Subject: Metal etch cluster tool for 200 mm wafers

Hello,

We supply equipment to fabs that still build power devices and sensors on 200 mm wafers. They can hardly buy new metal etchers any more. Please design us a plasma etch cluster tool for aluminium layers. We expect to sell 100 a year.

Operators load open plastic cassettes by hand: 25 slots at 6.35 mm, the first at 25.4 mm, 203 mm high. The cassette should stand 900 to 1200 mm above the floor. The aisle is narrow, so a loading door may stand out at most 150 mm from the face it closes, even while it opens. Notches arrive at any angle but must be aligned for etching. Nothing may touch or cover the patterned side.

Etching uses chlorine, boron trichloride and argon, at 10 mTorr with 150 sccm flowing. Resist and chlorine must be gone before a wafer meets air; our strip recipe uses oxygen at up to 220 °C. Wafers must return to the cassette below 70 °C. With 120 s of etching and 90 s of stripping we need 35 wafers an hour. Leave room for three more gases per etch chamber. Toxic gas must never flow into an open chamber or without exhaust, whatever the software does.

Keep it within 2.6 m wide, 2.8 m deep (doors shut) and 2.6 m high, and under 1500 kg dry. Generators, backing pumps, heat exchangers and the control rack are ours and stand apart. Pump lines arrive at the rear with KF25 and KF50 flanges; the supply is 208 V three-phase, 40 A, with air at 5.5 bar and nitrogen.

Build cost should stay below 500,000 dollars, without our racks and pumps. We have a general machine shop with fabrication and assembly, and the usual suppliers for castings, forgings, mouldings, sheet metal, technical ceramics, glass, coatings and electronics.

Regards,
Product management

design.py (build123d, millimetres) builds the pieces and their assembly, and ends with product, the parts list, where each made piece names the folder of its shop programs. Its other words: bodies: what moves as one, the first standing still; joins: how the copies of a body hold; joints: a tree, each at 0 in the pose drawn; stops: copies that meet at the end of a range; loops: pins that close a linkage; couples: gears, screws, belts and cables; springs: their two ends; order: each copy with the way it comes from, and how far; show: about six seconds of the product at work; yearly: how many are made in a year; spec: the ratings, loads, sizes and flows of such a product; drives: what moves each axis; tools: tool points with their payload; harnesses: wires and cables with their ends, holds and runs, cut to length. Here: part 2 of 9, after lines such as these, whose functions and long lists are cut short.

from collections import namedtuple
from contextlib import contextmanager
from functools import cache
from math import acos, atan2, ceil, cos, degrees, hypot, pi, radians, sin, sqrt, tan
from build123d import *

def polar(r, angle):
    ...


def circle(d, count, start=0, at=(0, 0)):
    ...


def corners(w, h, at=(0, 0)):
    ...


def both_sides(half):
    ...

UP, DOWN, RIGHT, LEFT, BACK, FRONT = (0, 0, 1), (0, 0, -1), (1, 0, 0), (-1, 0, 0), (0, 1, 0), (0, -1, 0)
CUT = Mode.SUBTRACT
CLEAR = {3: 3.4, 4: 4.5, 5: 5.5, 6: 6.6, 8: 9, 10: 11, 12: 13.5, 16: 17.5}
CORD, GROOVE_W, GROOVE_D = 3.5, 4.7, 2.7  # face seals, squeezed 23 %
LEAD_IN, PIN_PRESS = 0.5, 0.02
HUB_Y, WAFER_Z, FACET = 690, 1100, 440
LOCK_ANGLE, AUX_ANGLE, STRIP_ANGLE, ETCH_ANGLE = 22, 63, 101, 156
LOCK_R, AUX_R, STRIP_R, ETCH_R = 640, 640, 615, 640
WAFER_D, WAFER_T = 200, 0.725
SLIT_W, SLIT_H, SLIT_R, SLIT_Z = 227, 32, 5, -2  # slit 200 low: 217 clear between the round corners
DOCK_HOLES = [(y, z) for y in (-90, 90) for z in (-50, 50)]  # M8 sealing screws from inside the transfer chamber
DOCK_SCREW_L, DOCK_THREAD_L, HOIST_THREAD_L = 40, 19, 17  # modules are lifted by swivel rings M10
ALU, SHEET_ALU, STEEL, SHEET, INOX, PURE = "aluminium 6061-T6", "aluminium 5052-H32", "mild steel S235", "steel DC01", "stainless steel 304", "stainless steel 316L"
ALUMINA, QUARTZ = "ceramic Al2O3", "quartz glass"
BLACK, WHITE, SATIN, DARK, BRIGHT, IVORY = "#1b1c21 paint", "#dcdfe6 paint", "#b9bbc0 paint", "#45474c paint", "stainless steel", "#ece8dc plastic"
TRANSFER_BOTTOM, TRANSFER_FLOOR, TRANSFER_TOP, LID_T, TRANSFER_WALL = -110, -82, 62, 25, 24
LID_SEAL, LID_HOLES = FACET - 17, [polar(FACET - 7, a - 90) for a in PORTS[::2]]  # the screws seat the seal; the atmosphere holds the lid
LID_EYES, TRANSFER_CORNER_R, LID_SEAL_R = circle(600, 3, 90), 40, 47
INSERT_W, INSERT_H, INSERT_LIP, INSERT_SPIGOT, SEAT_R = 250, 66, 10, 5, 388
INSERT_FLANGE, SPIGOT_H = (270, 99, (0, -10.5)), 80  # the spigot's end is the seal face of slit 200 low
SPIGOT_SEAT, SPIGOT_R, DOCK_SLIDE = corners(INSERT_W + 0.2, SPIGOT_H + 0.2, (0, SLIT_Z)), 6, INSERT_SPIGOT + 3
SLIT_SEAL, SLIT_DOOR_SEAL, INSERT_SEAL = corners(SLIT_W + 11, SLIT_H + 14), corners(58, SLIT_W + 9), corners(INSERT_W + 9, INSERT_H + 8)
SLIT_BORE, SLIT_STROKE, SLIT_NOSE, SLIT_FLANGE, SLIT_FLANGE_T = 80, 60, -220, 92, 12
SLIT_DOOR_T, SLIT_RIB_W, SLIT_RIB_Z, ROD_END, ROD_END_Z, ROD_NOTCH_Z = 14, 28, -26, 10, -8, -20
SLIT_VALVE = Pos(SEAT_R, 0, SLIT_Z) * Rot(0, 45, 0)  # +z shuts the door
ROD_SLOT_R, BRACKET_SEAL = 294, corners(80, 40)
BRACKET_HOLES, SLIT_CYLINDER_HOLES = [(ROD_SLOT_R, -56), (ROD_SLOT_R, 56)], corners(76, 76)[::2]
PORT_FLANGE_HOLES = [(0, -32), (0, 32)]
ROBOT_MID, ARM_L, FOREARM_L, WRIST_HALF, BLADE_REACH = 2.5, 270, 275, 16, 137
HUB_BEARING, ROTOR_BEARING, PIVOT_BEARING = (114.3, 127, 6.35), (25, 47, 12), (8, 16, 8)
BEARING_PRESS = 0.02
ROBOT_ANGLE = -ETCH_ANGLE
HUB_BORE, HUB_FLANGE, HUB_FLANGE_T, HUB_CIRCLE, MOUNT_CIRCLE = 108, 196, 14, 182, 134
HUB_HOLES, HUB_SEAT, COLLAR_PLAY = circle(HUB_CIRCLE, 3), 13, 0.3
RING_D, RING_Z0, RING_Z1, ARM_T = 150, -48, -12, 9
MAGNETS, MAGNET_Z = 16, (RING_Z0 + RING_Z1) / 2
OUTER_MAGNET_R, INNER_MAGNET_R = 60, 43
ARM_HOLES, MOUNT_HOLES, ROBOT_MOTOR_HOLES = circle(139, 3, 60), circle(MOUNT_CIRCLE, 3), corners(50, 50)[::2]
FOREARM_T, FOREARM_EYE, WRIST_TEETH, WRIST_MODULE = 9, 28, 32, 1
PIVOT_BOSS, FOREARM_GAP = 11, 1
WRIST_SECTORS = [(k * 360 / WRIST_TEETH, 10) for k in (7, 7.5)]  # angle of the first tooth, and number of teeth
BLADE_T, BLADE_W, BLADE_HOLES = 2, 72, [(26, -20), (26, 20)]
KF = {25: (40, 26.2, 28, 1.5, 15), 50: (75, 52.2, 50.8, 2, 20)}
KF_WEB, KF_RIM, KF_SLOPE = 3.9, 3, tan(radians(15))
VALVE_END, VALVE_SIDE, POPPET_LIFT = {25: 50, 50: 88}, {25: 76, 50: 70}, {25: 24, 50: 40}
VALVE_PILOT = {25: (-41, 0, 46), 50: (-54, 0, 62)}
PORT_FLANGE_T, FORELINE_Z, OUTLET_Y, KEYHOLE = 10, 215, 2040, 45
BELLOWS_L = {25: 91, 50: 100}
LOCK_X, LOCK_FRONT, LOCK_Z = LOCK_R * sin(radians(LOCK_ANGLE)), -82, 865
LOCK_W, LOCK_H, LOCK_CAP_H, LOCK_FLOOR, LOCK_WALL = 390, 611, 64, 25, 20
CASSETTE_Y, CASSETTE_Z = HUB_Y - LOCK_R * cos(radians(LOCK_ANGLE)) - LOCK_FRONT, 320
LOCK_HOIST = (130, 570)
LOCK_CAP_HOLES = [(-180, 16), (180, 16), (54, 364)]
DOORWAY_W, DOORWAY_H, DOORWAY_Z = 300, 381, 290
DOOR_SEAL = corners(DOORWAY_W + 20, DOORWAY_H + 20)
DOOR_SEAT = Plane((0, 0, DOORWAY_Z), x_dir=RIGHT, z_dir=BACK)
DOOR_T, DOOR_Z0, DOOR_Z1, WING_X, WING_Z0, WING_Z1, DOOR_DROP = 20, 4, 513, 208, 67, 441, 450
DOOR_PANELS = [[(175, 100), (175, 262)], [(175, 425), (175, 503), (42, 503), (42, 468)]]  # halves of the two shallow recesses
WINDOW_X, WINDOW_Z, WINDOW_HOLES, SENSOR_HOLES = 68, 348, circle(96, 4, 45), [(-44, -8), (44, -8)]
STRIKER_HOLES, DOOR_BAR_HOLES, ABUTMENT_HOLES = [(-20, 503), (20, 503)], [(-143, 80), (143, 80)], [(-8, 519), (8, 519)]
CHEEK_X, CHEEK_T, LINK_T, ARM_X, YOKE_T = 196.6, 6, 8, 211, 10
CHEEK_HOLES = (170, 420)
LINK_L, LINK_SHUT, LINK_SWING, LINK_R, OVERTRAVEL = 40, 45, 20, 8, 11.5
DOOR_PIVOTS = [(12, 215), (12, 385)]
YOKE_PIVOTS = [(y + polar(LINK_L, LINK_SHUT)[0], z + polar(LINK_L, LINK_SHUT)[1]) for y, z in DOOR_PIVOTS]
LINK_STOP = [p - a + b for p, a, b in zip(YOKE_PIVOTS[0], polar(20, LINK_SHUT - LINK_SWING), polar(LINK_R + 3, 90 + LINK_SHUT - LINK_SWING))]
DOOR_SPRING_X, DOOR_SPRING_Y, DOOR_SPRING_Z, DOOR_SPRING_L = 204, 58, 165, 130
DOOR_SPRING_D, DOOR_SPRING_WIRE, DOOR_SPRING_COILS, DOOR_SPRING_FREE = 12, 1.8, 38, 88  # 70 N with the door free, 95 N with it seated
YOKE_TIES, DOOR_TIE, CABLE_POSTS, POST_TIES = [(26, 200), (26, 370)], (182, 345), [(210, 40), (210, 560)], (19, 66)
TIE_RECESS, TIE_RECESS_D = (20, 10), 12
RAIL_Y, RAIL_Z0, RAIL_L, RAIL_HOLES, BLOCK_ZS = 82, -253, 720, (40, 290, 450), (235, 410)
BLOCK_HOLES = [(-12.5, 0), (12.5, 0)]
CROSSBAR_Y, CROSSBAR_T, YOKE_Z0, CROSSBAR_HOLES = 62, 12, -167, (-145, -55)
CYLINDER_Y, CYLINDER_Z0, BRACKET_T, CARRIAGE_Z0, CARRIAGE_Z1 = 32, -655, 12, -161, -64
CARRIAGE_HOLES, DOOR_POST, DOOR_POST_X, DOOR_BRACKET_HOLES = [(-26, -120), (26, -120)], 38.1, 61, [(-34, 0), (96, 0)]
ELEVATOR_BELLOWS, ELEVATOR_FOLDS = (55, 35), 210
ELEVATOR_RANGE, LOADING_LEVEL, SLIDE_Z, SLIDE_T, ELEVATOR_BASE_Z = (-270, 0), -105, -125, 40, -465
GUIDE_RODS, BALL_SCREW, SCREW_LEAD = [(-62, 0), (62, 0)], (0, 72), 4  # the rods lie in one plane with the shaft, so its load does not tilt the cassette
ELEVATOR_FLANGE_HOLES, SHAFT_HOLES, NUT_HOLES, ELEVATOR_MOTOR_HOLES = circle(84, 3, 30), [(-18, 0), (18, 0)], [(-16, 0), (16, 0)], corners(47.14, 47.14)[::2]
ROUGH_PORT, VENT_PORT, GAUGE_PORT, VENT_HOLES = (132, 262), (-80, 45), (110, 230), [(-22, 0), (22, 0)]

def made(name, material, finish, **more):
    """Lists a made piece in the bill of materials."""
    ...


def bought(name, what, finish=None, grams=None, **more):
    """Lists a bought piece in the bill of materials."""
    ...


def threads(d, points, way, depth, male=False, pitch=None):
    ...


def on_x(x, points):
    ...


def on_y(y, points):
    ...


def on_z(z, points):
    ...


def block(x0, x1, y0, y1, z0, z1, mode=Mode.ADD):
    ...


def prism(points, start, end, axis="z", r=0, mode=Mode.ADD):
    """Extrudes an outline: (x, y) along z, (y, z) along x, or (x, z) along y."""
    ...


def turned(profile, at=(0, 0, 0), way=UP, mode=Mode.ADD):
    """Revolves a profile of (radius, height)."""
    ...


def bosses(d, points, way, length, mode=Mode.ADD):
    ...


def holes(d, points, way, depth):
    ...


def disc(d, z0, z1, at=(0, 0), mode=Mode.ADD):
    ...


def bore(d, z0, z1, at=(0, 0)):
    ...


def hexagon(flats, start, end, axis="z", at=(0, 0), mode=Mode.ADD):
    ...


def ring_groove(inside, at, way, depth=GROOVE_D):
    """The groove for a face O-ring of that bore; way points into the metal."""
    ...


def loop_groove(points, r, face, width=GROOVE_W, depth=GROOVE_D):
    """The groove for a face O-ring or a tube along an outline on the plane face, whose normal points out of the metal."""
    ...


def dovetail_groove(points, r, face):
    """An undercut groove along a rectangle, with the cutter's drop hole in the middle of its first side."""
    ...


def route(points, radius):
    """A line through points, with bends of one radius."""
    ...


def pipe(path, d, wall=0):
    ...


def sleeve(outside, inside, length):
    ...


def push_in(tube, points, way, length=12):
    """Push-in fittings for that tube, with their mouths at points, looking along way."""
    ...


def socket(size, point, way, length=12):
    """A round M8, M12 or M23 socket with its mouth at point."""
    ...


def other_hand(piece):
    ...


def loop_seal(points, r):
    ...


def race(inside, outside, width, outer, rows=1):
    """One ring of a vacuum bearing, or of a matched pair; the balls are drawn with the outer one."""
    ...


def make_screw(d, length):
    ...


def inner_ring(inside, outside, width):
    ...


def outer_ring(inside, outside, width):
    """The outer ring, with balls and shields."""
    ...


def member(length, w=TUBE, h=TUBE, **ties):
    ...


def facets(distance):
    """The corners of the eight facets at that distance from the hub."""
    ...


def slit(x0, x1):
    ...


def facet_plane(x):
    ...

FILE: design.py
@made("Transfer lid", ALU, "aluminium")
def make_transfer_lid():
    with BuildPart() as part:
        prism(facets(FACET - 0.5), 0, LID_T)
        bore(HUB_BORE + 0.5, 0, LID_T)
        bore(HUB_BEARING[0] + 0.2, 0, HUB_SEAT)  # this shoulder rests on the hub wall
        bore(HUB_BEARING[0] + 2 * GROOVE_D, 0, GROOVE_W)  # the hub collar closes this gland
        holes(CLEAR[6], on_z(0, LID_HOLES), UP, LID_T)
        holes(5, on_z(LID_T, circle(MOUNT_CIRCLE, len(MOUNT_HOLES), ROBOT_ANGLE - 90)), DOWN, 14)
        holes(10, on_z(LID_T, LID_EYES), DOWN, 17)  # for lifting eyes
    return part.part


@bought("Transfer lid seal", "O-ring FKM 880 x 3.5", "black rubber", 50, material="rubber FKM")
def make_transfer_lid_seal():
    return loop_seal(facets(LID_SEAL), LID_SEAL_R)


@made("Slit insert", ALU, "aluminium")
def make_slit_insert():
    """Its spigot locates and carries the module, whose four screws clamp its flange in the facet."""
    with BuildPart() as part:
        prism(corners(INSERT_W, INSERT_H, (0, SLIT_Z)), SEAT_R - FACET - INSERT_H / 2, 0, "x", r=SPIGOT_R)
        seat = SEAT_R - FACET
        prism([(seat - 50, SLIT_Z + 50), (seat - 32, SLIT_Z + 50), (seat - 32, SLIT_Z + 32), (seat + 40, SLIT_Z - 40), (seat - 50, SLIT_Z - 40)], -INSERT_W, INSERT_W, "y", mode=CUT)
        prism(corners(*INSERT_FLANGE), -INSERT_LIP, 0, "x", r=8)
        prism(corners(INSERT_W, SPIGOT_H, (0, SLIT_Z)), 0, INSERT_SPIGOT, "x", r=SPIGOT_R)
        slit(-100, INSERT_SPIGOT)
        loop_groove(SLIT_SEAL, 12, facet_plane(INSERT_SPIGOT))
        holes(CLEAR[8], on_x(0, DOCK_HOLES[::2]), LEFT, INSERT_LIP)
    return part.part


@bought("Sealing screw", "socket sealing screw M8x40, stainless, flanged head with FKM O-ring 12 x 1.5", BRIGHT, 23, threads=threads(8, [(0, 0, -DOCK_SCREW_L)], UP, 28, True))
def make_sealing_screw():
    plain = make_screw(8, DOCK_SCREW_L)
    with BuildPart() as part:
        add(plain)
        turned([(4, 0), (5.8, 0), (5.8, 1.15), (7.7, 1.15), (7.7, 0), (9, 0), (9, 3), (4, 3)])
        turned([(6, 0, 0.5), (7.5, 0, 0.5), (7.5, 1.15), (6, 1.15)])  # its O-ring, as squeezed round the hole
    return part.part


@bought("Slit seal", "O-ring FKM 172 x 3.5", "black rubber", 10, material="rubber FKM")
def make_slit_seal():
    return loop_seal(SLIT_SEAL, 12)


@bought("Insert seal", "O-ring FKM 203 x 3.5", "black rubber", 12, material="rubber FKM")
def make_insert_seal():
    return loop_seal(INSERT_SEAL, 10)


@made("Slit door", ALU, "aluminium")
def make_slit_door():
    """It is pushed onto the rod as far as the shoulder; a set screw, reached from above, enters the rod's notch."""
    with BuildPart() as part:
        prism(corners(72, SLIT_W + 21), -SLIT_DOOR_T, 0, r=14)
        prism(corners(SLIT_RIB_W, SLIT_W), SLIT_RIB_Z, -SLIT_DOOR_T, r=10)
        bore(ROD_END + 0.1, SLIT_RIB_Z, ROD_END_Z + 1)
        holes(5, [(-SLIT_RIB_W / 2, 0, ROD_NOTCH_Z)], RIGHT, SLIT_RIB_W / 2)
        dovetail_groove(SLIT_DOOR_SEAL, 10, Plane.XY)
    return part.part


@bought("Slit door seal", "O-ring FKM 177 x 3.5", "black rubber", 10, material="rubber FKM")
def make_slit_door_seal():
    return loop_seal(SLIT_DOOR_SEAL, 10)


def on_bracket(x, y):
    """A point of the slit cylinder's flange, seen from the bracket."""
    return tuple((Pos(-ROD_SLOT_R, 0, -TRANSFER_BOTTOM) * SLIT_VALVE * Pos(x, y, SLIT_NOSE)).position)


WEDGE_X, _, WEDGE_Z = on_bracket(SLIT_FLANGE / 2 + 2, 0)
WEDGE = [(WEDGE_X + WEDGE_Z + 12, -12), (WEDGE_X, WEDGE_Z), (WEDGE_X - WEDGE_Z - 12, -12, 10), (50, -12)]


@made("Slit valve bracket", ALU, "aluminium")
def make_slit_valve_bracket():
    """Its origin lies under the middle of the slot in the chamber's floor."""
    x0 = WEDGE[0][0]
    with BuildPart() as part:
        prism(both_sides([(x0, 66), (54, 66)]), -12, 0, r=8)
        prism([(x0, 0), *WEDGE, (WEDGE[-1][0], 0)], -SLIT_FLANGE / 2, SLIT_FLANGE / 2, "y")
        holes(16.2, [on_bracket(0, 0)], (1, 0, 1), 80)
        holes(20, [on_bracket(0, 0)], (1, 0, 1), 3.3)
        holes(8, [on_bracket(*p) for p in SLIT_CYLINDER_HOLES], (1, 0, 1), 16)
        holes(CLEAR[8], [(0, y, 0) for _, y in BRACKET_HOLES], DOWN, 12)
        loop_groove(BRACKET_SEAL, 18, Plane.XY)
    return part.part


@bought("Bracket seal", "O-ring FKM 63 x 3.5", "black rubber", 4, material="rubber FKM")
def make_bracket_seal():
    return loop_seal(BRACKET_SEAL, 18)


SLIT_CYLINDER = "air cylinder, bore 80, stroke 60, non-rotating, pilot check valve, two reed switches on an M8 socket"
SLIT_BARREL_R = SLIT_BORE / 2 + 3
SLIT_AIR_PORTS, SLIT_SOCKET = [(SLIT_BARREL_R + 13, 0, z) for z in (-22, -90)], (22, SLIT_BARREL_R + 5, -56)


@bought("Slit cylinder", SLIT_CYLINDER, "aluminium", 1200)
def make_slit_cylinder():
    r = SLIT_BARREL_R
    with BuildPart() as part:
        prism(corners(SLIT_FLANGE, SLIT_FLANGE), -SLIT_FLANGE_T, 0, r=8)
        disc(2 * r, -100, -SLIT_FLANGE_T)
        push_in(6, SLIT_AIR_PORTS, RIGHT, 15)
        bore(SLIT_BORE, -30 - SLIT_STROKE, -13)
        bore(16.1, -13, 0)
        holes(CLEAR[8], on_z(0, SLIT_CYLINDER_HOLES), DOWN, SLIT_FLANGE_T)
        block(-4, 4, r - 2, r + 3, -96, -SLIT_FLANGE_T)
        for z in (-24, -22 - SLIT_STROKE):
            block(-3, 3, r + 3, r + 8, z - 10, z + 10)
        block(-8, 10, r - 1, r + 11, -64, -48)
        socket(8, SLIT_SOCKET, RIGHT)
    return part.part


@bought("Slit cylinder rod", SLIT_CYLINDER, "chrome", 560)
def make_slit_cylinder_rod():
    shoulder, notch = SLIT_RIB_Z - SLIT_NOSE, ROD_NOTCH_Z - SLIT_NOSE
    with BuildPart() as part:
        disc(SLIT_BORE - 0.1, -30, -15)
        disc(16, -15, shoulder)
        disc(ROD_END, shoulder, ROD_END_Z - SLIT_NOSE)
        block(-ROD_END, 1 - ROD_END / 2, -ROD_END, ROD_END, notch - 2.6, notch + 2.6, CUT)
    return part.part


# ---------------------------------------------------------------- Robot
@made("Hub wall", ALU, "aluminium")
def make_hub_wall():
    r, flange, top = HUB_BEARING[0] / 2, TRANSFER_FLOOR + HUB_FLANGE_T, TRANSFER_TOP + HUB_SEAT
    with BuildPart() as part:
        turned([(HUB_BORE / 2, TRANSFER_FLOOR), (HUB_FLANGE / 2, TRANSFER_FLOOR), (HUB_FLANGE / 2, flange), (r + 2, flange, 2),
                (r + 2, RING_Z0), (r, RING_Z0), (r, top - 3), (r - 1, top), (HUB_BORE / 2, top)])
        holes(CLEAR[6], on_z(TRANSFER_FLOOR, HUB_HOLES), UP, HUB_FLANGE_T)
        holes(5, on_z(TRANSFER_FLOOR, MOUNT_HOLES), UP, 10)
    return part.part


@made("Hub spacer", ALU, "aluminium")
def make_hub_spacer():
    return sleeve(HUB_BEARING[0] + 4, HUB_BEARING[0] + 0.1, 2 * (ROBOT_MID - RING_Z1))


@made("Hub collar", ALU, "aluminium")
def make_hub_collar():
    """It ends short of the lid."""
    r, top = HUB_BEARING[0] / 2, TRANSFER_TOP - COLLAR_PLAY - 2 * ROBOT_MID + RING_Z0
    with BuildPart() as part:
        turned([(r + 0.05, 0), (r + 2, 0), (r + 2, 3), (r + 6, 3), (r + 6, top), (r + 0.05, top)])
    return part.part


HUB_BEARING_NAME = "thin-section ball bearing 114.3 x 127 x 6.35, stainless, vacuum grease"


@bought("Hub bearing inner", HUB_BEARING_NAME, BRIGHT, 40)
def make_hub_bearing_inner():
    return race(*HUB_BEARING, False)


@bought("Hub bearing outer", HUB_BEARING_NAME, BRIGHT, 60)
def make_hub_bearing_outer():
    return race(*HUB_BEARING, True)


@made("Outer magnet ring", ALU, "aluminium")
def make_outer_magnet_ring():
    _, seat, width = HUB_BEARING
    with BuildPart() as part:
        disc(RING_D, RING_Z0, RING_Z1)
        disc(RING_D + 6, RING_Z0, RING_Z0 + 4)
        bore(115.5, RING_Z0, RING_Z1)
        for z, way in ((RING_Z0, UP), (RING_Z1, DOWN)):
            holes(seat - BEARING_PRESS, [(0, 0, z)], way, width)
            holes(seat - 4, [(0, 0, z)], way, width + 1)
            turned([(0, 0), (seat / 2 + LEAD_IN, 0), (seat / 2 - LEAD_IN, 2 * LEAD_IN), (0, 2 * LEAD_IN)], (0, 0, z), way, CUT)
        turned(corners(20, 16.1, (OUTER_MAGNET_R + 9.95, MAGNET_Z)), mode=CUT)
        holes(4, on_z(RING_Z1, ARM_HOLES), DOWN, 11)
    return part.part


@made("Magnet sleeve", "stainless steel 430", BRIGHT)
def make_magnet_sleeve():
    return sleeve(RING_D + 6, RING_D + 0.1, RING_Z1 - RING_Z0 - 4)


@bought("Arc magnet", "NdFeB half ring 150 x 120 x 16, 8 poles, nickel plated", "nickel", 360)
def make_arc_magnet():
    with BuildPart() as part:
        turned([(OUTER_MAGNET_R, -8), (RING_D / 2, -8), (RING_D / 2, 8), (OUTER_MAGNET_R, 8)])
        with PolarLocations(OUTER_MAGNET_R, MAGNETS):
            Box(16, 4, 16, mode=CUT)
        block(-RING_D, RING_D, -RING_D, 0.5, -8, 8, CUT)
    return part.part


@made("Magnet rotor", "stainless steel 430", BRIGHT)
def make_magnet_rotor():
    seat = ROTOR_BEARING[0] / 2 + 0.005  # k5
    with BuildPart() as part:
        turned([(6, -78), (seat - LEAD_IN, -78), (seat, -76), (seat, -60), (15, -60), (15, MAGNET_Z - 11, 2), (52, MAGNET_Z - 11), (52, MAGNET_Z - 8), (INNER_MAGNET_R - 0.03, MAGNET_Z - 8),
                (INNER_MAGNET_R - 0.03, MAGNET_Z + 11), (6, MAGNET_Z + 11)])
        holes(5, [(0, 0, -51)], RIGHT, 17)
    return part.part


@bought("Ring magnet", "NdFeB ring magnet 106 x 86 x 16, 16 poles, nickel plated", "nickel", 340)
def make_ring_magnet():
    with BuildPart() as part:
        turned(corners(10, 16, (INNER_MAGNET_R + 5, 0)))
        with PolarLocations(INNER_MAGNET_R + 10, MAGNETS):
            Box(8, 4, 16, mode=CUT)
    return part.part


@bought("Set screw", "ISO4026 M5x10")
def make_set_screw():
    with BuildPart() as part:
        disc(5, -10, 0)
        hexagon(2.5, -3, 0, mode=CUT)
    return part.part


@made("Robot motor mount", ALU, "aluminium")
def make_robot_motor_mount():
    spigot, seat = HUB_BORE / 2 - 0.05, (ROTOR_BEARING[1] - BEARING_PRESS) / 2
    with BuildPart() as part:
        turned([(18, -10), (74, -10), (74, 0), (spigot, 0), (spigot, 21), (spigot - 1, 22), (seat + LEAD_IN, 22), (seat, 22 - LEAD_IN), (seat, 10), (20.5, 10), (20.5, 0), (18, 0)])
        holes(CLEAR[5], on_z(0, MOUNT_HOLES), DOWN, 10)
        holes(5, on_z(-10, ROBOT_MOTOR_HOLES), UP, 14)
    return part.part


@bought("Rotor bearing inner", "BEARING 6005")
def make_rotor_bearing_inner():
    return inner_ring(*ROTOR_BEARING)


@bought("Rotor bearing outer", "BEARING 6005")
def make_rotor_bearing_outer():
    return outer_ring(*ROTOR_BEARING)


ROBOT_MOTOR, ROBOT_SOCKET = "stepper motor 60 mm, 24 V 1.4 A, with strain wave gearbox 50:1, absolute encoder and built-in RS-485 drive", (50, 0, -100)


@bought("Robot motor", ROBOT_MOTOR, "black paint", 1300)
def make_robot_motor():
    with BuildPart() as part:
        prism(corners(62, 62), -8, 0, r=5)
        disc(58, -115, -8)
        disc(35.9, 0, 3)
        block(20, 38, -20, 20, -115, -62)
        socket(12, ROBOT_SOCKET, RIGHT)
        bore(12.05, -30, 3)
        bore(40, -36.05, -29.95)
        holes(CLEAR[5], on_z(0, ROBOT_MOTOR_HOLES), DOWN, 8)
    return part.part


@bought("Robot motor shaft", ROBOT_MOTOR, "steel", 80)
def make_robot_motor_shaft():
    with BuildPart() as part:
        disc(39.9, -36, -30)
        disc(12, -30, 52)
        block(5, 7, -6, 6, 25, 52, CUT)
    return part.part


@made("Robot arm", ALU, "aluminium", threads=threads(6, [(ARM_L, 0, 0)], UP, ARM_T + FOREARM_GAP))
def make_robot_arm():
    with BuildPart() as part:
        with BuildSketch() as plan:
            Circle(RING_D / 2 + 3)
            Polygon((60, -26), (ARM_L, -14), (ARM_L, 14), (60, 26), align=None)
            fillet([v for v in plan.vertices() if v.X < RING_D and abs(v.Y) > 1], 20)
            with Locations((ARM_L, 0)):
                Circle(14)
        extrude(amount=ARM_T)
        disc(PIVOT_BOSS, ARM_T, ARM_T + FOREARM_GAP, (ARM_L, 0))
        bore(123, 0, ARM_T)
        bore(6, 0, ARM_T + FOREARM_GAP, (ARM_L, 0))
        holes(CLEAR[4], on_z(0, ARM_HOLES), UP, ARM_T)
        holes(8, on_z(ARM_T, ARM_HOLES), DOWN, 4.5)
    return part.part


def tooth_flanks(first, count, teeth=WRIST_TEETH, module=WRIST_MODULE):
    """Rows of points up and down the involute flanks of count teeth, the first centred at the angle first."""
    pitch_r, flanks = teeth * module / 2, []
    base = pitch_r * cos(radians(20))
    involute = lambda r: degrees(tan(acos(min(base / r, 1))) - acos(min(base / r, 1)))
    half = lambda r: 90 / teeth - degrees(0.02 / pitch_r) + involute(pitch_r) - involute(r)
    radii = [pitch_r + module * k for k in (-1.25, -0.9, -0.45, 0, 0.5, 1)]
    for k in range(count):
        middle = first + 360 * k / teeth
        flanks += [[polar(r, middle - half(r)) for r in radii], [polar(r, middle + half(r)) for r in radii[::-1]]]
    return flanks


@made("Forearm", "aluminium 7075-T6", "aluminium")
def make_forearm():
    """From the wrist pivot along +x to the elbow. Its teeth mesh with those of the other forearm, and keep the blade radial."""
    return forearm(WRIST_SECTORS[0])


@made("Second forearm", "aluminium 7075-T6", "aluminium")
def make_second_forearm():
    return forearm(WRIST_SECTORS[1])


def forearm_blank(wrist_eye):
    z0 = -FOREARM_T / 2
    with BuildPart() as part:
        with BuildSketch() as plan:
            Rectangle(FOREARM_L, 18, align=(Align.MIN, Align.CENTER))
            Circle(wrist_eye / 2)
            with Locations((FOREARM_L, 0)):
                Circle(FOREARM_EYE / 2)
            fillet([v for v in plan.vertices() if abs(v.Y) > 1], 8)
        extrude(amount=FOREARM_T / 2, both=True)
        holes(PIVOT_BEARING[1] - BEARING_PRESS, [(0, 0, z0), (FOREARM_L, 0, z0)], UP, PIVOT_BEARING[2])
        holes(PIVOT_BEARING[1] - 3, [(0, 0, z0), (FOREARM_L, 0, z0)], UP, FOREARM_T)
    return part.part


def forearm(sector):
    blank, flanks = forearm_blank(FOREARM_EYE), tooth_flanks(*sector)
    with BuildPart() as part:
        add(blank)
        with BuildSketch():
            with BuildLine():
                for flank, following in zip(flanks, flanks[1:]):
                    Line(flank[-1], following[0])
                for flank in flanks:
                    Spline(*flank)
                Polyline(flanks[-1][-1], (0, 0), flanks[0][0])
            make_face()
            Circle(FOREARM_EYE / 2 - 1, mode=CUT)
        extrude(amount=FOREARM_T / 2, both=True)
    return part.part


PIVOT_BEARING_NAME = "matched pair of angular contact ball bearings, back to back, 8 x 16 x 8, preloaded 30 N, stainless, vacuum grease"


@bought("Pivot bearing inner", PIVOT_BEARING_NAME, BRIGHT, 2)
def make_pivot_bearing_inner():
    return race(*PIVOT_BEARING, False, rows=2)


@bought("Pivot bearing outer", PIVOT_BEARING_NAME, BRIGHT, 4)
def make_pivot_bearing_outer():
    return race(*PIVOT_BEARING, True, rows=2)


@bought("Pivot screw", "shoulder screw 8 x 8, M6, low head", BRIGHT, 6, threads=threads(6, [(0, 0, 0)], DOWN, 7, True))
def make_pivot_screw():
    """Its shoulder is a little shorter than the bearing pair, so the head clamps the inner rings and takes out their play."""
    r, top = PIVOT_BEARING[0] / 2 - 0.005, PIVOT_BEARING[2]
    with BuildPart() as part:
        turned([(0, -7), (3, -7), (3, 0.2), (r, 0.2), (r, top), (PIVOT_BOSS / 2, top), (PIVOT_BOSS / 2, top + 2.5), (0, top + 2.5)])
        hexagon(4, top - 0.5, top + 2.5, mode=CUT)
    return part.part


@made("Wrist", ALU, "aluminium")
def make_wrist():
    low = ROBOT_MID - FOREARM_T / 2
    with BuildPart() as part:
        prism(corners(46, BLADE_W, (9, 0)), -9, -BLADE_T, r=6)
        block(-14, 19, -BLADE_W, BLADE_W, low - FOREARM_GAP, 0, CUT)
        for y, top in ((WRIST_HALF, low), (-WRIST_HALF, low + FOREARM_T - PIVOT_BEARING[2])):
            disc(PIVOT_BOSS, low - FOREARM_GAP, top, (0, y))
            bore(6, -9, top, (0, y))
        holes(4, on_z(-9, BLADE_HOLES), UP, 7)
    return part.part


@made("Blade", ALUMINA, IVORY)
def make_blade():
    """Its origin lies under the middle of the wafer; the fork passes the orienter's chuck."""
    with BuildPart() as part:
        prism(corners(218, BLADE_W, (-8, 0)), -BLADE_T, 0.5, r=4)
        bore(WAFER_D + 1, 0, 0.5)  # shoes at both ends of the wafer
        prism(corners(160, 44, (58, 0)), -BLADE_T, 0.5, r=21, mode=CUT)
        holes(CLEAR[4], [(x - BLADE_REACH, y, 0.5) for x, y in BLADE_HOLES], DOWN, 3)
    return part.part


@bought("Wafer", "silicon wafer 200 mm", "#56607a paint", 53, material="crystal silicon", prop=True)
def make_wafer():
    with BuildPart() as part:
        disc(WAFER_D, 0, WAFER_T)
        prism([(0, WAFER_D / 2 - 1), (2, WAFER_D / 2 + 1), (-2, WAFER_D / 2 + 1)], 0, WAFER_T, mode=CUT)
    return part.part


# ---------------------------------------------------------------- Vacuum fittings
def kf_end(size, at, way):
    """A KF flange with its face at that point, looking along way."""
    outside, recess, tube, wall, long = KF[size]
    back = KF_RIM + (outside - tube) / 2 * KF_SLOPE
    turned([(tube / 2 - wall, -long), (tube / 2, -long), (tube / 2, -back), (outside / 2, -KF_RIM), (outside / 2, 0), (recess / 2, 0), (recess / 2, -2.5), (tube / 2 - wall, -2.5)], at, way)


def kf_flange(size):
    with BuildPart() as part:
        kf_end(size, (0, 0, 0), UP)
    return part.part


def kf_ring(size):
    outside, recess, tube, wall, _ = KF[size]
    with BuildPart() as part:
        disc(recess - 0.2, -2, KF_WEB + 2)
        disc(outside - 4, 0, KF_WEB)
        bore(recess - 3, -2, KF_WEB + 2)
    return part.part


def kf_jaw(size, s):
    """One half of a clamp ring: the one on the +y side carries the wing nut."""
    outside = KF[size][0]
    r0, r1 = outside / 2 - 4, outside / 2 + 2
    flank = lambda r: KF_WEB / 2 + KF_RIM + (outside / 2 - r) * KF_SLOPE
    with BuildPart() as part:
        turned([(r0, -8), (r1 + 6, -8, 3), (r1 + 6, 8, 3), (r0, 8), (r0, flank(r0)), (r1, flank(r1)), (r1, -flank(r1)), (r0, -flank(r0))])
        block(r1 + 2, r1 + 16, -9, 9, -6, 6)
        disc(12, -6, 6, (-r1 - 8, 0))
        block(-2 * r1, 2 * r1, 0, -2 * s * r1, -9, 9, CUT)
        if s > 0:
            bosses(7, [(r1 + 11, 9, 0)], BACK, 16)
            prism([(r1 + 7, 20), (r1 + 15, 20), (r1 + 24, 32), (r1 - 2, 32)], -1.5, 1.5, r=2)
    return part.part


def kf_bellows(size, length, weld_end=False):
    _, _, tube, wall, long = KF[size]
    folds = int((length - 2 * long) / 4)
    step_z = (length - 2 * long) / folds / 2
    with BuildPart() as part:
        turned([(tube / 2 - wall, long), *((tube / 2 + 3 + 2.5 * (k % 2), long + k * step_z) for k in range(2 * folds + 1)), (tube / 2 - wall, length - long)])
        kf_end(size, (0, 0, 0), DOWN)
        if weld_end:
            turned(corners(wall, long, ((tube - wall) / 2, length - long / 2)))
        else:
            kf_end(size, (0, 0, length), UP)
    return part.part


@made("KF25 flange", INOX, BRIGHT)
def make_kf25_flange():
    return kf_flange(25)


@made("KF50 flange", INOX, BRIGHT)
def make_kf50_flange():
    return kf_flange(50)


@bought("KF25 ring", "KF25 centring ring with FKM O-ring", BRIGHT, 10)
def make_kf25_ring():
    return kf_ring(25)


@bought("KF50 ring", "KF50 centring ring with FKM O-ring", BRIGHT, 25)
def make_kf50_ring():
    return kf_ring(50)


@bought("KF25 nut jaw", "KF25 clamp ring, half with wing nut", "aluminium", 32)
def make_kf25_nut_jaw():
    return kf_jaw(25, 1)


@bought("KF25 hook jaw", "KF25 clamp ring, hooked half", "aluminium", 23)
def make_kf25_hook_jaw():
    return kf_jaw(25, -1)


@bought("KF50 nut jaw", "KF50 clamp ring, half with wing nut", "aluminium", 70)
def make_kf50_nut_jaw():
    return kf_jaw(50, 1)


@bought("KF50 hook jaw", "KF50 clamp ring, hooked half", "aluminium", 60)
def make_kf50_hook_jaw():
    return kf_jaw(50, -1)


@bought("KF25 bellows", "KF25 flexible bellows, stainless, 91 long", BRIGHT, 130)
def make_kf25_bellows():
    return kf_bellows(25, BELLOWS_L[25])


@bought("KF50 bellows", "KF50 flexible bellows with one weld end, stainless, 100 long", BRIGHT, 270, material=INOX)
def make_kf50_bellows():
    return kf_bellows(50, BELLOWS_L[50], True)


def vacuum_pipe(size, points, radius):
    with BuildPart() as part:
        pipe(route(points, radius), *KF[size][2:4])
    return part.part


def port_flange(size, w, h, screws_at, seal_bore):
    _, _, tube, wall, _ = KF[size]
    with BuildPart() as part:
        prism(corners(w, h), -PORT_FLANGE_T, 0, r=w / 2 - 6)
        bore(tube - 2 * wall, -PORT_FLANGE_T, 0)
        ring_groove(seal_bore, (0, 0, 0), DOWN)
        holes(CLEAR[6], on_z(0, screws_at), DOWN, PORT_FLANGE_T)
    return part.part


@made("Port flange", INOX, BRIGHT)
def make_port_flange():
    return port_flange(25, 48, 84, PORT_FLANGE_HOLES, 30)


def angle_valve(size, barrel, profile):
    """The end port looks along -z, the side port along +x; profile is the actuator above the barrel."""
    _, _, tube, wall, long = KF[size]
    seat = -tube / 2 - 2
    with BuildPart() as part:
        turned([(0, long - VALVE_END[size]), (tube / 2 + 1, long - VALVE_END[size]), (tube / 2 + 1, seat - 5), (barrel / 2, seat - 5), *profile])
        bosses(tube + 2, [(10, 0, 0)], RIGHT, VALVE_SIDE[size] - long - 10)
        bore(barrel - 6, seat, seat + 6 + POPPET_LIFT[size])
        bore(tube - 2 * wall - 1, -VALVE_END[size], seat)
        holes(tube - 2 * wall - 1, [(10, 0, 0)], RIGHT, VALVE_SIDE[size])
        bore(8.1, 0, seat + 50 + POPPET_LIFT[size])
        kf_end(size, (0, 0, -VALVE_END[size]), DOWN)
        kf_end(size, (VALVE_SIDE[size], 0, 0), RIGHT)
        push_in(4, [VALVE_PILOT[size]], LEFT, 10)
    return part.part


def poppet(size):
    tube = KF[size][2]
    with BuildPart() as part:
        disc(tube + 5, -tube / 2 - 2, -tube / 2 + 4)
        disc(8, -tube / 2 + 4, -tube / 2 + 47)
    return part.part


SMALL_VALVE = "KF25 angle valve with spring-return air cylinder and soft start"
LARGE_VALVE = "KF50 angle valve with spring-return air cylinder"


@bought("Roughing valve", SMALL_VALVE, "aluminium", 700)
def make_roughing_valve():
    return angle_valve(25, 46, [(23, 28), (33, 28), (33, 64, 3), (0, 64)])


@bought("Roughing poppet", SMALL_VALVE, BRIGHT, 60)
def make_roughing_poppet():
    return poppet(25)


@bought("Isolation valve", LARGE_VALVE, BRIGHT, 2300)
def make_isolation_valve():
    return angle_valve(50, 76, [(38, 42), (46, 42), (46, 82), (31, 82), (31, 165, 3), (0, 165)])


@bought("Isolation poppet", LARGE_VALVE, BRIGHT, 150)
def make_isolation_poppet():
    return poppet(50)


# ---------------------------------------------------------------- Load locks
def lock_plan(half, front, inset):
    """The lock seen from above: square to the front, and cut to the transfer chamber's facet and to its neighbour behind."""
    hub_y, flank = HUB_Y - LOCK_FRONT, radians(LOCK_ANGLE + AUX_ANGLE) / 2
    facet = lambda x: hub_y - (FACET + inset + (x - LOCK_X) * sin(radians(LOCK_ANGLE))) / cos(radians(LOCK_ANGLE))
    side = lambda x: hub_y + (x - LOCK_X) / tan(flank) - (inset + 4) / sin(flank)
    peak = (facet(0) - side(0)) / (1 / tan(flank) + tan(radians(LOCK_ANGLE)))
    return [(-half, front), (half, front), (half, facet(half)), (peak, facet(peak)), (-half, side(-half))]


LOCK_PLAN, LOCK_ROOM, LOCK_CAP_SEAL = lock_plan(LOCK_W / 2, 0, 0), lock_plan(160, LOCK_WALL, 25), lock_plan(168, 12, 17)
LOCK_ROOM_R, LOCK_CAP_SEAL_R, LOCK_CAP_CHAMFER = 45, 53, 1.5


def dock_face(x, depth, r=SLIT_R, spigot=True):
    """What is cut into a module's face at x, where it meets the transfer chamber."""
    with BuildPart() as part:
        prism(corners(SLIT_W, SLIT_H, (0, SLIT_Z)), x, x + depth, "x", r=r)
        bosses(8, on_x(x, DOCK_HOLES), RIGHT, DOCK_THREAD_L)
        if spigot:
            prism(SPIGOT_SEAT, x, x + INSERT_SPIGOT, "x", r=SPIGOT_R)
    return part.part


@made("Left lock body", ALU, SATIN)
def make_left_lock_body():
    port = Pos(0, CASSETTE_Y, WAFER_Z - LOCK_Z) * Rot(0, 0, -LOCK_ANGLE - 90) * dock_face(FACET - LOCK_R, 68)
    with BuildPart() as part:
        prism(LOCK_PLAN, 0, LOCK_H)
        prism(LOCK_ROOM, LOCK_FLOOR, LOCK_H, r=LOCK_ROOM_R, mode=CUT)
        prism(corners(DOORWAY_W, DOORWAY_H, (0, DOORWAY_Z)), 0, 70, "y", r=15, mode=CUT)
        loop_groove(LOCK_CAP_SEAL, LOCK_CAP_SEAL_R, Plane.XY.offset(LOCK_H))
        add(port, mode=CUT)
        holes(6, on_z(LOCK_H, LOCK_CAP_HOLES), DOWN, 16)
        holes(4, on_y(0, ABUTMENT_HOLES), BACK, 12)
        for s in (-1, 1):
            holes(4, [(s * LOCK_W / 2, RAIL_Y, z) for z in RAIL_HOLES], (-s, 0, 0), 12)
            holes(10, [(s * LOCK_W / 2, *LOCK_HOIST)], (-s, 0, 0), HOIST_THREAD_L)
        holes(5, on_x(-LOCK_W / 2, CABLE_POSTS), RIGHT, 12)
        bore(30, 0, LOCK_FLOOR, (0, CASSETTE_Y))
        bore(25, 0, LOCK_FLOOR, ROUGH_PORT)
        holes(6, [(x, CASSETTE_Y + y, 0) for x, y in ELEVATOR_FLANGE_HOLES] + [(ROUGH_PORT[0] + x, ROUGH_PORT[1] + y, 0) for x, y in PORT_FLANGE_HOLES], UP, 14)
        holes(10, [(x, CASSETTE_Y + y, 0) for x, y in GUIDE_RODS], UP, 17)
        holes(8, [(-x, CYLINDER_Y + y, 0) for x, y in DOOR_BRACKET_HOLES], UP, 17)
    return part.part


@made("Right lock body", ALU, SATIN)
def make_right_lock_body():
    return other_hand(make_left_lock_body())


@made("Left lock cap", ALU, SATIN)
def make_left_lock_cap():
    with BuildPart() as part:
        prism(LOCK_PLAN, 0, LOCK_CAP_H)
        chamfer(part.faces().sort_by(Axis.Z)[0].edges(), LOCK_CAP_CHAMFER)
        prism(LOCK_ROOM, 0, LOCK_CAP_H - LOCK_WALL, r=LOCK_ROOM_R, mode=CUT)
        holes(CLEAR[6], on_z(0, LOCK_CAP_HOLES), UP, LOCK_CAP_H)
        holes(11, on_z(LOCK_CAP_H, LOCK_CAP_HOLES), DOWN, 26)
        bore(6.5, 0, LOCK_CAP_H, VENT_PORT)
        bore(12, 0, LOCK_CAP_H, GAUGE_PORT)
        holes(5, [(VENT_PORT[0] + x, VENT_PORT[1] + y, LOCK_CAP_H) for y, x in VENT_HOLES], DOWN, 13)
    return part.part


@made("Right lock cap", ALU, SATIN)
def make_right_lock_cap():
    return other_hand(make_left_lock_cap())


@bought("Lock cap seal", "O-ring FKM 390 x 3.5", "black rubber", 22, material="rubber FKM")
def make_lock_cap_seal():
    return loop_seal(LOCK_CAP_SEAL, LOCK_CAP_SEAL_R)


@bought("Door seal", "O-ring FKM 440 x 3.5", "black rubber", 25, material="rubber FKM")
def make_door_seal():
    return loop_seal(DOOR_SEAL, 25)


VENT_INLET, VENT_PILOT, GAUGE_SOCKET = (-112, 0, 16), (48, 0, 35), (42, 0, 20)


@bought("Vent valve", "two-stage nitrogen vent valve with filter and base seal, air operated", BRIGHT, 600)
def make_vent_valve():
    with BuildPart() as part:
        prism(corners(30, 58), 0, 6, r=5)
        block(-15, 15, -14, 14, 6, 28)
        bosses(9, [(-110, 0, 16)], RIGHT, 190)
        for x in (-112, -92, -52, -34, 18, 62):
            hexagon(19, x, x + 16, "x", (0, 16))
        bosses(26, [(38, 0, 16)], RIGHT, 20)
        disc(24, 28, 34)
        push_in(4, [VENT_PILOT], UP, 8)
        bore(6, 0, 18)
        holes(4.5, [VENT_INLET], RIGHT, 112)
        holes(CLEAR[5], [(x, y, 0) for y, x in VENT_HOLES], UP, 6)
    return part.part


@bought("Vent and relief valve", "two-stage nitrogen vent valve with filter and base seal, air operated, with a relief valve on its outlet: seat 12, opens at 0.07 bar", BRIGHT, 660)
def make_vent_and_relief_valve():
    """For the transfer chamber, which has no door to let too much nitrogen out."""
    with BuildPart() as part:
        add(make_vent_valve())
        hexagon(20, 34, 40)
        disc(20, 40, 60)
        bore(12, 12, 40)  # the poppet, drawn shut, lies between these two bores
        bore(14, 44, 56)
        for way in (RIGHT, LEFT, BACK, FRONT):
            holes(6, [Vector(0, 0, 50) + Vector(way) * 5], way, 6)
    return part.part


@bought("Pirani gauge", "convection vacuum gauge, 24 V, M12 stem with seal", BRIGHT, 120, threads=threads(12, [(0, 0, 0)], DOWN, 14, True))
def make_pirani_gauge():
    with BuildPart() as part:
        disc(12, -14, 0)
        hexagon(22, 0, 8)
        bosses(28, [(-30, 0, 20)], RIGHT, 60)
        socket(8, GAUGE_SOCKET, RIGHT)
        bore(6, -14, 12)
    return part.part


@made("Cable post", INOX, BRIGHT, threads=threads(5, [(0, 0, 0)], DOWN, 10, True))
def make_cable_post():
    with BuildPart() as part:
        turned([(0, -10), (2, -10), (2.5, -9.5), (2.5, -2), (1.9, -2), (1.9, 0), (5, 0), (5, 80, 2), (0, 80)])
        holes(4, [(0, -5, z + side) for z in POST_TIES for side in (-7, 7)], BACK, 10)
    return part.part

@made("Lock door", ALU, SATIN)
def make_lock_door():
    half = [(LOCK_W / 2, DOOR_Z0), (LOCK_W / 2, WING_Z0), (WING_X, WING_Z0), (WING_X, WING_Z1), (LOCK_W / 2, WING_Z1), (LOCK_W / 2, DOOR_Z1)]
    with BuildPart() as part:
        prism(half + [(-x, z) for x, z in half[::-1]], -DOOR_T, 0, "y", r=6)
        for panel in DOOR_PANELS:
            prism(panel + [(-x, z) for x, z in panel[::-1]], -DOOR_T, 1.5 - DOOR_T, "y", r=10, mode=CUT)
        dovetail_groove(DOOR_SEAL, 25, DOOR_SEAT)
        for s in (-1, 1):
            centre = (s * WINDOW_X, -DOOR_T, WINDOW_Z)
            holes(68, [centre], BACK, DOOR_T)
            holes(84, [centre], BACK, 8)
            ring_groove(72, (s * WINDOW_X, 8 - DOOR_T, WINDOW_Z), BACK)
            holes(4, [(s * WINDOW_X + x, -DOOR_T, WINDOW_Z + z) for x, z in WINDOW_HOLES], BACK, 11)
            holes(4, [(s * DOOR_TIE[0] + side, 0, DOOR_TIE[1]) for side in (-6, 6)], FRONT, DOOR_T)
            prism(corners(*TIE_RECESS, (s * DOOR_TIE[0], DOOR_TIE[1])), -TIE_RECESS_D, 0, "y", r=4, mode=CUT)
            holes(CLEAR[4], [(s * (CHEEK_X + CHEEK_T / 2), 0, z) for z in CHEEK_HOLES], FRONT, DOOR_T)
            holes(8, [(s * (CHEEK_X + CHEEK_T / 2), -DOOR_T, z) for z in CHEEK_HOLES], BACK, 10)
        holes(4, on_y(-DOOR_T, STRIKER_HOLES + DOOR_BAR_HOLES), BACK, 11)
    return part.part


@made("Door window", "borosilicate glass 3.3", "clear")
def make_door_window():
    return sleeve(83.5, 0, 8)


@made("Window ring", "acetal (POM)", IVORY)
def make_window_ring():
    with BuildPart() as part:
        turned([(37, 0), (54, 0), (54, 6, 1.5), (37, 6)])
        holes(CLEAR[4], on_z(0, WINDOW_HOLES), UP, 6)
        holes(7.5, on_z(6, WINDOW_HOLES), DOWN, 4)
        holes(3, on_z(0, SENSOR_HOLES), UP, 6)
    return part.part


MAPPING_PLUGS, MAPPING_SENSOR_Y = {"J1": (36, -33.5), "J2": (36, -22)}, -36
MAPPING_LENS, MAPPING_LENS_Y = 8, -26  # it looks in through the board and the window
DOOR_NETS, SLIDE_NETS = ("+24V", "MAP", "GND", "SLIDE"), ("VS", "GND", "SLIDE")


@made("Mapping board", "FR4", "#17603a plastic")
def make_mapping_board():
    with BuildPart() as part:
        prism([(-49, -40), (-22, -40), (-16, -54), (16, -54), (22, -40), (49, -40), (49, 10), (38, 21), (-38, 21), (-49, 10)], 0, 1.6)
        holes(3.2, on_z(0, SENSOR_HOLES), UP, 1.6)
        bore(MAPPING_LENS + 0.4, 0, 1.6, (0, MAPPING_LENS_Y))
    return part.part


@bought("Mapping sensor", "reflective wafer mapping sensor, 24 V, board mounted, with its lens in the base", "chrome", 30)
def make_mapping_sensor():
    with BuildPart() as part:
        turned([(0, 0), (17, 0), (17, 16, 2), (11, 16), (11, 9), (5, 9), (5, 13), (0, 13)])
        turned([(0, -6), (3, -6), (3, -6.6), (MAPPING_LENS / 2, -6.6), (MAPPING_LENS / 2, 0), (0, 0)], (0, MAPPING_LENS_Y - MAPPING_SENSOR_Y, 0))
    return part.part


SLIDE_LEAD, SLIDE_PURGE = (0, -27, 14), (-46, 16, 11)


@bought("Slide sensor", "wafer slide-out laser sensor on its bracket, with lead and window purge, 24 V", "black plastic", 120)
def make_slide_sensor():
    with BuildPart() as part:
        prism([(-52, -16), (-30, -16), (-22, -32), (22, -32), (30, -16), (52, -16), (52, 34), (-52, 34)], 0, 4, r=3)
        block(-36, 36, -2, 30, 4, 18)
        disc(30, 4, 22, (0, -8))
        bosses(7, [SLIDE_LEAD], BACK, 6)
        push_in(6, [SLIDE_PURGE], LEFT)
        holes(CLEAR[3], on_z(0, SENSOR_HOLES), UP, 4)
    return part.part


@made("Door striker", ALU, "#50545e paint")
def make_door_striker():
    with BuildPart() as part:
        prism([(-35, 475), (-27, 475), (-27, 493, 3.5), (27, 493, 3.5), (27, 475), (35, 475), (35, DOOR_Z1 - 1), (-35, DOOR_Z1 - 1)], -DOOR_T - 8, -DOOR_T, "y")
        holes(CLEAR[4], on_y(-DOOR_T, STRIKER_HOLES), FRONT, 8)
        holes(8, on_y(-DOOR_T - 4, STRIKER_HOLES), FRONT, 4)
    return part.part


@made("Door bar", "aluminium 6063-T6", "aluminium")
def make_door_bar():
    with BuildPart() as part:
        prism([(-DOOR_T, 69), (-DOOR_T, 94), (-DOOR_T - 20, 94), (-DOOR_T - 20, 91), (-DOOR_T - 3, 91), (-DOOR_T - 3, 69)], -153, 153, "x")
        holes(CLEAR[4], on_y(-DOOR_T, DOOR_BAR_HOLES), FRONT, 3)
    return part.part


@made("Door abutment", "acetal (POM)", "black plastic")
def make_door_abutment():
    with BuildPart() as part:
        block(-14, 14, -16, 0, DOOR_Z1, DOOR_Z1 + 12)
        holes(CLEAR[4], on_y(0, ABUTMENT_HOLES), FRONT, 16)
        holes(8, on_y(-11, ABUTMENT_HOLES), FRONT, 5)
    return part.part


@made("Door cheek", INOX, BRIGHT)
def make_door_cheek():
    with BuildPart() as part:
        prism([(0, 150), (64, 150), (64, DOOR_SPRING_Z), (22, DOOR_SPRING_Z, 5), (22, 435), (0, 435)], -CHEEK_T / 2, CHEEK_T / 2, "x")
        holes(6 - PIN_PRESS, on_x(-CHEEK_T / 2, DOOR_PIVOTS), RIGHT, CHEEK_T)
        holes(3, [(-CHEEK_T / 2, DOOR_SPRING_Y, DOOR_SPRING_Z - 4)], RIGHT, CHEEK_T)
        holes(4, [(0, 0, z) for z in CHEEK_HOLES], BACK, 13)
    return part.part


@made("Door link", "bronze CuSn12", "bronze")
def make_door_link():
    with BuildPart() as part:
        with BuildSketch(Plane.YZ):
            SlotCenterPoint((LINK_L / 2, 0), (0, 0), 2 * LINK_R)
        extrude(amount=LINK_T / 2, both=True)
        holes(6.05, [(-LINK_T / 2, y, 0) for y in (0, LINK_L)], RIGHT, LINK_T)
    return part.part


@bought("Door pin", "ISO2338 6x14")
def make_door_pin():
    return sleeve(6, 0, 14)


@bought("Yoke pin", "ISO2338 6x18")
def make_yoke_pin():
    return sleeve(6, 0, 18)


@bought("Spring anchor pin", "grooved pin with neck DIN 1469 6 x 20, stainless", BRIGHT, 4)
def make_spring_anchor_pin():
    with BuildPart() as part:
        turned([(0, 0), (3, 0), (3, 2), (2, 2), (2, 4), (3, 4), (3, 20), (0, 20)])
    return part.part


YOKE_PINS, SPRING_ANCHOR = [*YOKE_PIVOTS, LINK_STOP], (DOOR_SPRING_Y, DOOR_SPRING_Z + DOOR_SPRING_L + 3)


@made("Yoke arm", ALU, SATIN)
def make_yoke_arm():
    with BuildPart() as part:
        prism([(50, YOKE_Z0), (100, YOKE_Z0), (100, 440), (10, 440), (10, 140), (50, 60)], -YOKE_T / 2, YOKE_T / 2, "x", r=5)
        holes(6 - PIN_PRESS, on_x(-YOKE_T / 2, [*YOKE_PINS, SPRING_ANCHOR]), RIGHT, YOKE_T)
        holes(5, [(-YOKE_T / 2, y + side, z) for y, z in YOKE_TIES for side in (-7, 7)], RIGHT, YOKE_T)
        holes(CLEAR[4], [(-YOKE_T / 2, RAIL_Y + y, at + z) for at in BLOCK_ZS for y, z in BLOCK_HOLES], RIGHT, YOKE_T)
        holes(CLEAR[6], [(-YOKE_T / 2, CROSSBAR_Y + CROSSBAR_T / 2, z) for z in CROSSBAR_HOLES], RIGHT, YOKE_T)
    return part.part


@made("Yoke crossbar", ALU, SATIN)
def make_yoke_crossbar():
    half = [(ARM_X, YOKE_Z0), (ARM_X, -32), (165, -32, 5), (122, -78, 8)]
    with BuildPart() as part:
        prism(half + [(-p[0], *p[1:]) for p in half[::-1]], 0, CROSSBAR_T, "y")
        holes(CLEAR[6], on_y(0, CARRIAGE_HOLES), BACK, CROSSBAR_T)
        for s in (-1, 1):
            holes(6, [(s * ARM_X, CROSSBAR_T / 2, z) for z in CROSSBAR_HOLES], (-s, 0, 0), 19)
    return part.part


@made("Door spring", INOX, BRIGHT)
def make_door_spring():
    return sleeve(DOOR_SPRING_D, DOOR_SPRING_D - 2 * DOOR_SPRING_WIRE, DOOR_SPRING_L)


GUIDE = "miniature linear guide, size 15, rail 720 with two blocks"


@bought("Door rail", GUIDE, BRIGHT, 670)
def make_door_rail():
    half = [(0, 7.5), (6, 7.5), (7.5, 6), (9, 7.5), (10, 7.5)]
    with BuildPart() as part:
        prism(half + [(x, -y) for x, y in half[::-1]], RAIL_Z0, RAIL_Z0 + RAIL_L)
        holes(CLEAR[4], [(0, 0, z) for z in RAIL_HOLES], RIGHT, 10)
        holes(7.5, [(4, 0, z) for z in RAIL_HOLES], RIGHT, 6)
    return part.part


@bought("Door rail block", GUIDE, BRIGHT, 60, threads=threads(4, on_x(16, BLOCK_HOLES), LEFT, 8))
def make_door_rail_block():
    half = [(16, 16), (4, 16), (4, 7.53), (6, 7.53), (7.5, 6.03), (9, 7.53), (10.3, 7.53)]
    with BuildPart() as part:
        prism(half + [(x, -y) for x, y in half[::-1]], -22, 22)
        holes(4, on_x(16, BLOCK_HOLES), LEFT, 8)
    return part.part


DOOR_CYLINDER = "magnetically coupled rodless air cylinder, bore 30, stroke 450, pilot check valve, two reed switches on an M8 socket"
DOOR_AIR_PORTS, DOOR_SOCKET = [(0, 28, CYLINDER_Z0 + 24), (0, 28, -52)], (0, 30, CYLINDER_Z0 + 8)


@bought("Door cylinder", DOOR_CYLINDER, "#d4d1c4 paint", 1500, threads=threads(8, [(0, 0, CYLINDER_Z0)], UP, 20) + threads(8, [(0, 0, -BRACKET_T)], DOWN, 20))
def make_door_cylinder():
    with BuildPart() as part:
        disc(32, CYLINDER_Z0, -BRACKET_T)
        disc(35, CYLINDER_Z0, CARRIAGE_Z0 - DOOR_DROP)
        disc(35, CARRIAGE_Z1, -BRACKET_T)
        hexagon(38, CYLINDER_Z0, CYLINDER_Z0 + 14)
        hexagon(38, -40, -26)
        push_in(6, DOOR_AIR_PORTS, BACK, 14)
        socket(8, DOOR_SOCKET, BACK)
        bore(8, CYLINDER_Z0, CYLINDER_Z0 + 20)
        bore(8, -BRACKET_T - 20, -BRACKET_T)
    return part.part


@bought("Door carriage", DOOR_CYLINDER, SATIN, 900, threads=threads(6, on_y(CROSSBAR_Y - CYLINDER_Y, CARRIAGE_HOLES), FRONT, 16))
def make_door_carriage():
    with BuildPart() as part:
        prism(corners(72, 58, (0, 1)), CARRIAGE_Z0, CARRIAGE_Z1, r=3)
        bore(32.1, CARRIAGE_Z0, CARRIAGE_Z1)
        block(-1.5, 1.5, -28, -26, -128, -100, CUT)
        holes(6, on_y(CROSSBAR_Y - CYLINDER_Y, CARRIAGE_HOLES), FRONT, 16)
    return part.part


@made("Door post", STEEL, BLACK)
def make_door_post():
    return member(-BRACKET_T - CYLINDER_Z0, DOOR_POST, DOOR_POST)


@made("Door post head", STEEL, BLACK)
def make_door_post_head():
    with BuildPart() as part:
        prism(corners(156, 46, (31, 0)), -BRACKET_T, 0, r=4)
        holes(CLEAR[8], on_z(0, [(0, 0), *DOOR_BRACKET_HOLES]), DOWN, BRACKET_T)
        bore(14, -8.5, 0)
    return part.part


@made("Door post foot", STEEL, BLACK)
def make_door_post_foot():
    with BuildPart() as part:
        prism(corners(102, 40, (30, 0)), -6, 0, r=4)
        bore(CLEAR[8], -6, 0)
    return part.part


@made("Elevator flange", PURE, BRIGHT)
def make_elevator_flange():
    with BuildPart() as part:
        disc(100, -10, 0)
        disc(ELEVATOR_BELLOWS[0], -12, -10)
        bore(ELEVATOR_BELLOWS[1], -12, 0)
        ring_groove(44, (0, 0, 0), DOWN)
        holes(CLEAR[6], on_z(0, ELEVATOR_FLANGE_HOLES), DOWN, 10)
    return part.part


@made("Elevator bellows", PURE, BRIGHT)
def make_elevator_bellows():
    """The envelope of ELEVATOR_FOLDS pairs of edge-welded diaphragms, 0.13 thick; its ends are welded to the flange and to the shaft's foot."""
    return sleeve(*ELEVATOR_BELLOWS, -12 - SLIDE_Z - 14)


@made("Elevator shaft", PURE, BRIGHT)
def make_elevator_shaft():
    top = CASSETTE_Z - 12 - SLIDE_Z
    with BuildPart() as part:
        turned([(0, 0), (27.5, 0), (27.5, 14), (12.5, 14, 1), (12.5, top - 1), (11.5, top), (0, top)])
        holes(6, on_z(0, SHAFT_HOLES), UP, 9.5)
        holes(5, [(x, 0, top) for x in (-6.5, 6.5)], DOWN, 14)
    return part.part


def cassette_table(turn):
    with BuildPart() as part:
        prism(corners(150, 240, (8, 0)), -12, 4, r=20)
        prism(corners(131, 225, (8, 0)), 0, 4, r=5, mode=CUT)
        holes(CLEAR[5], on_z(0, circle(13, 2, turn)), DOWN, 12)
        holes(10, on_z(0, circle(13, 2, turn)), DOWN, 6)
    return part.part


@made("Left cassette table", ALU, "aluminium")
def make_left_cassette_table():
    return cassette_table(90 + LOCK_ANGLE)


@made("Right cassette table", ALU, "aluminium")
def make_right_cassette_table():
    return cassette_table(90 - LOCK_ANGLE)
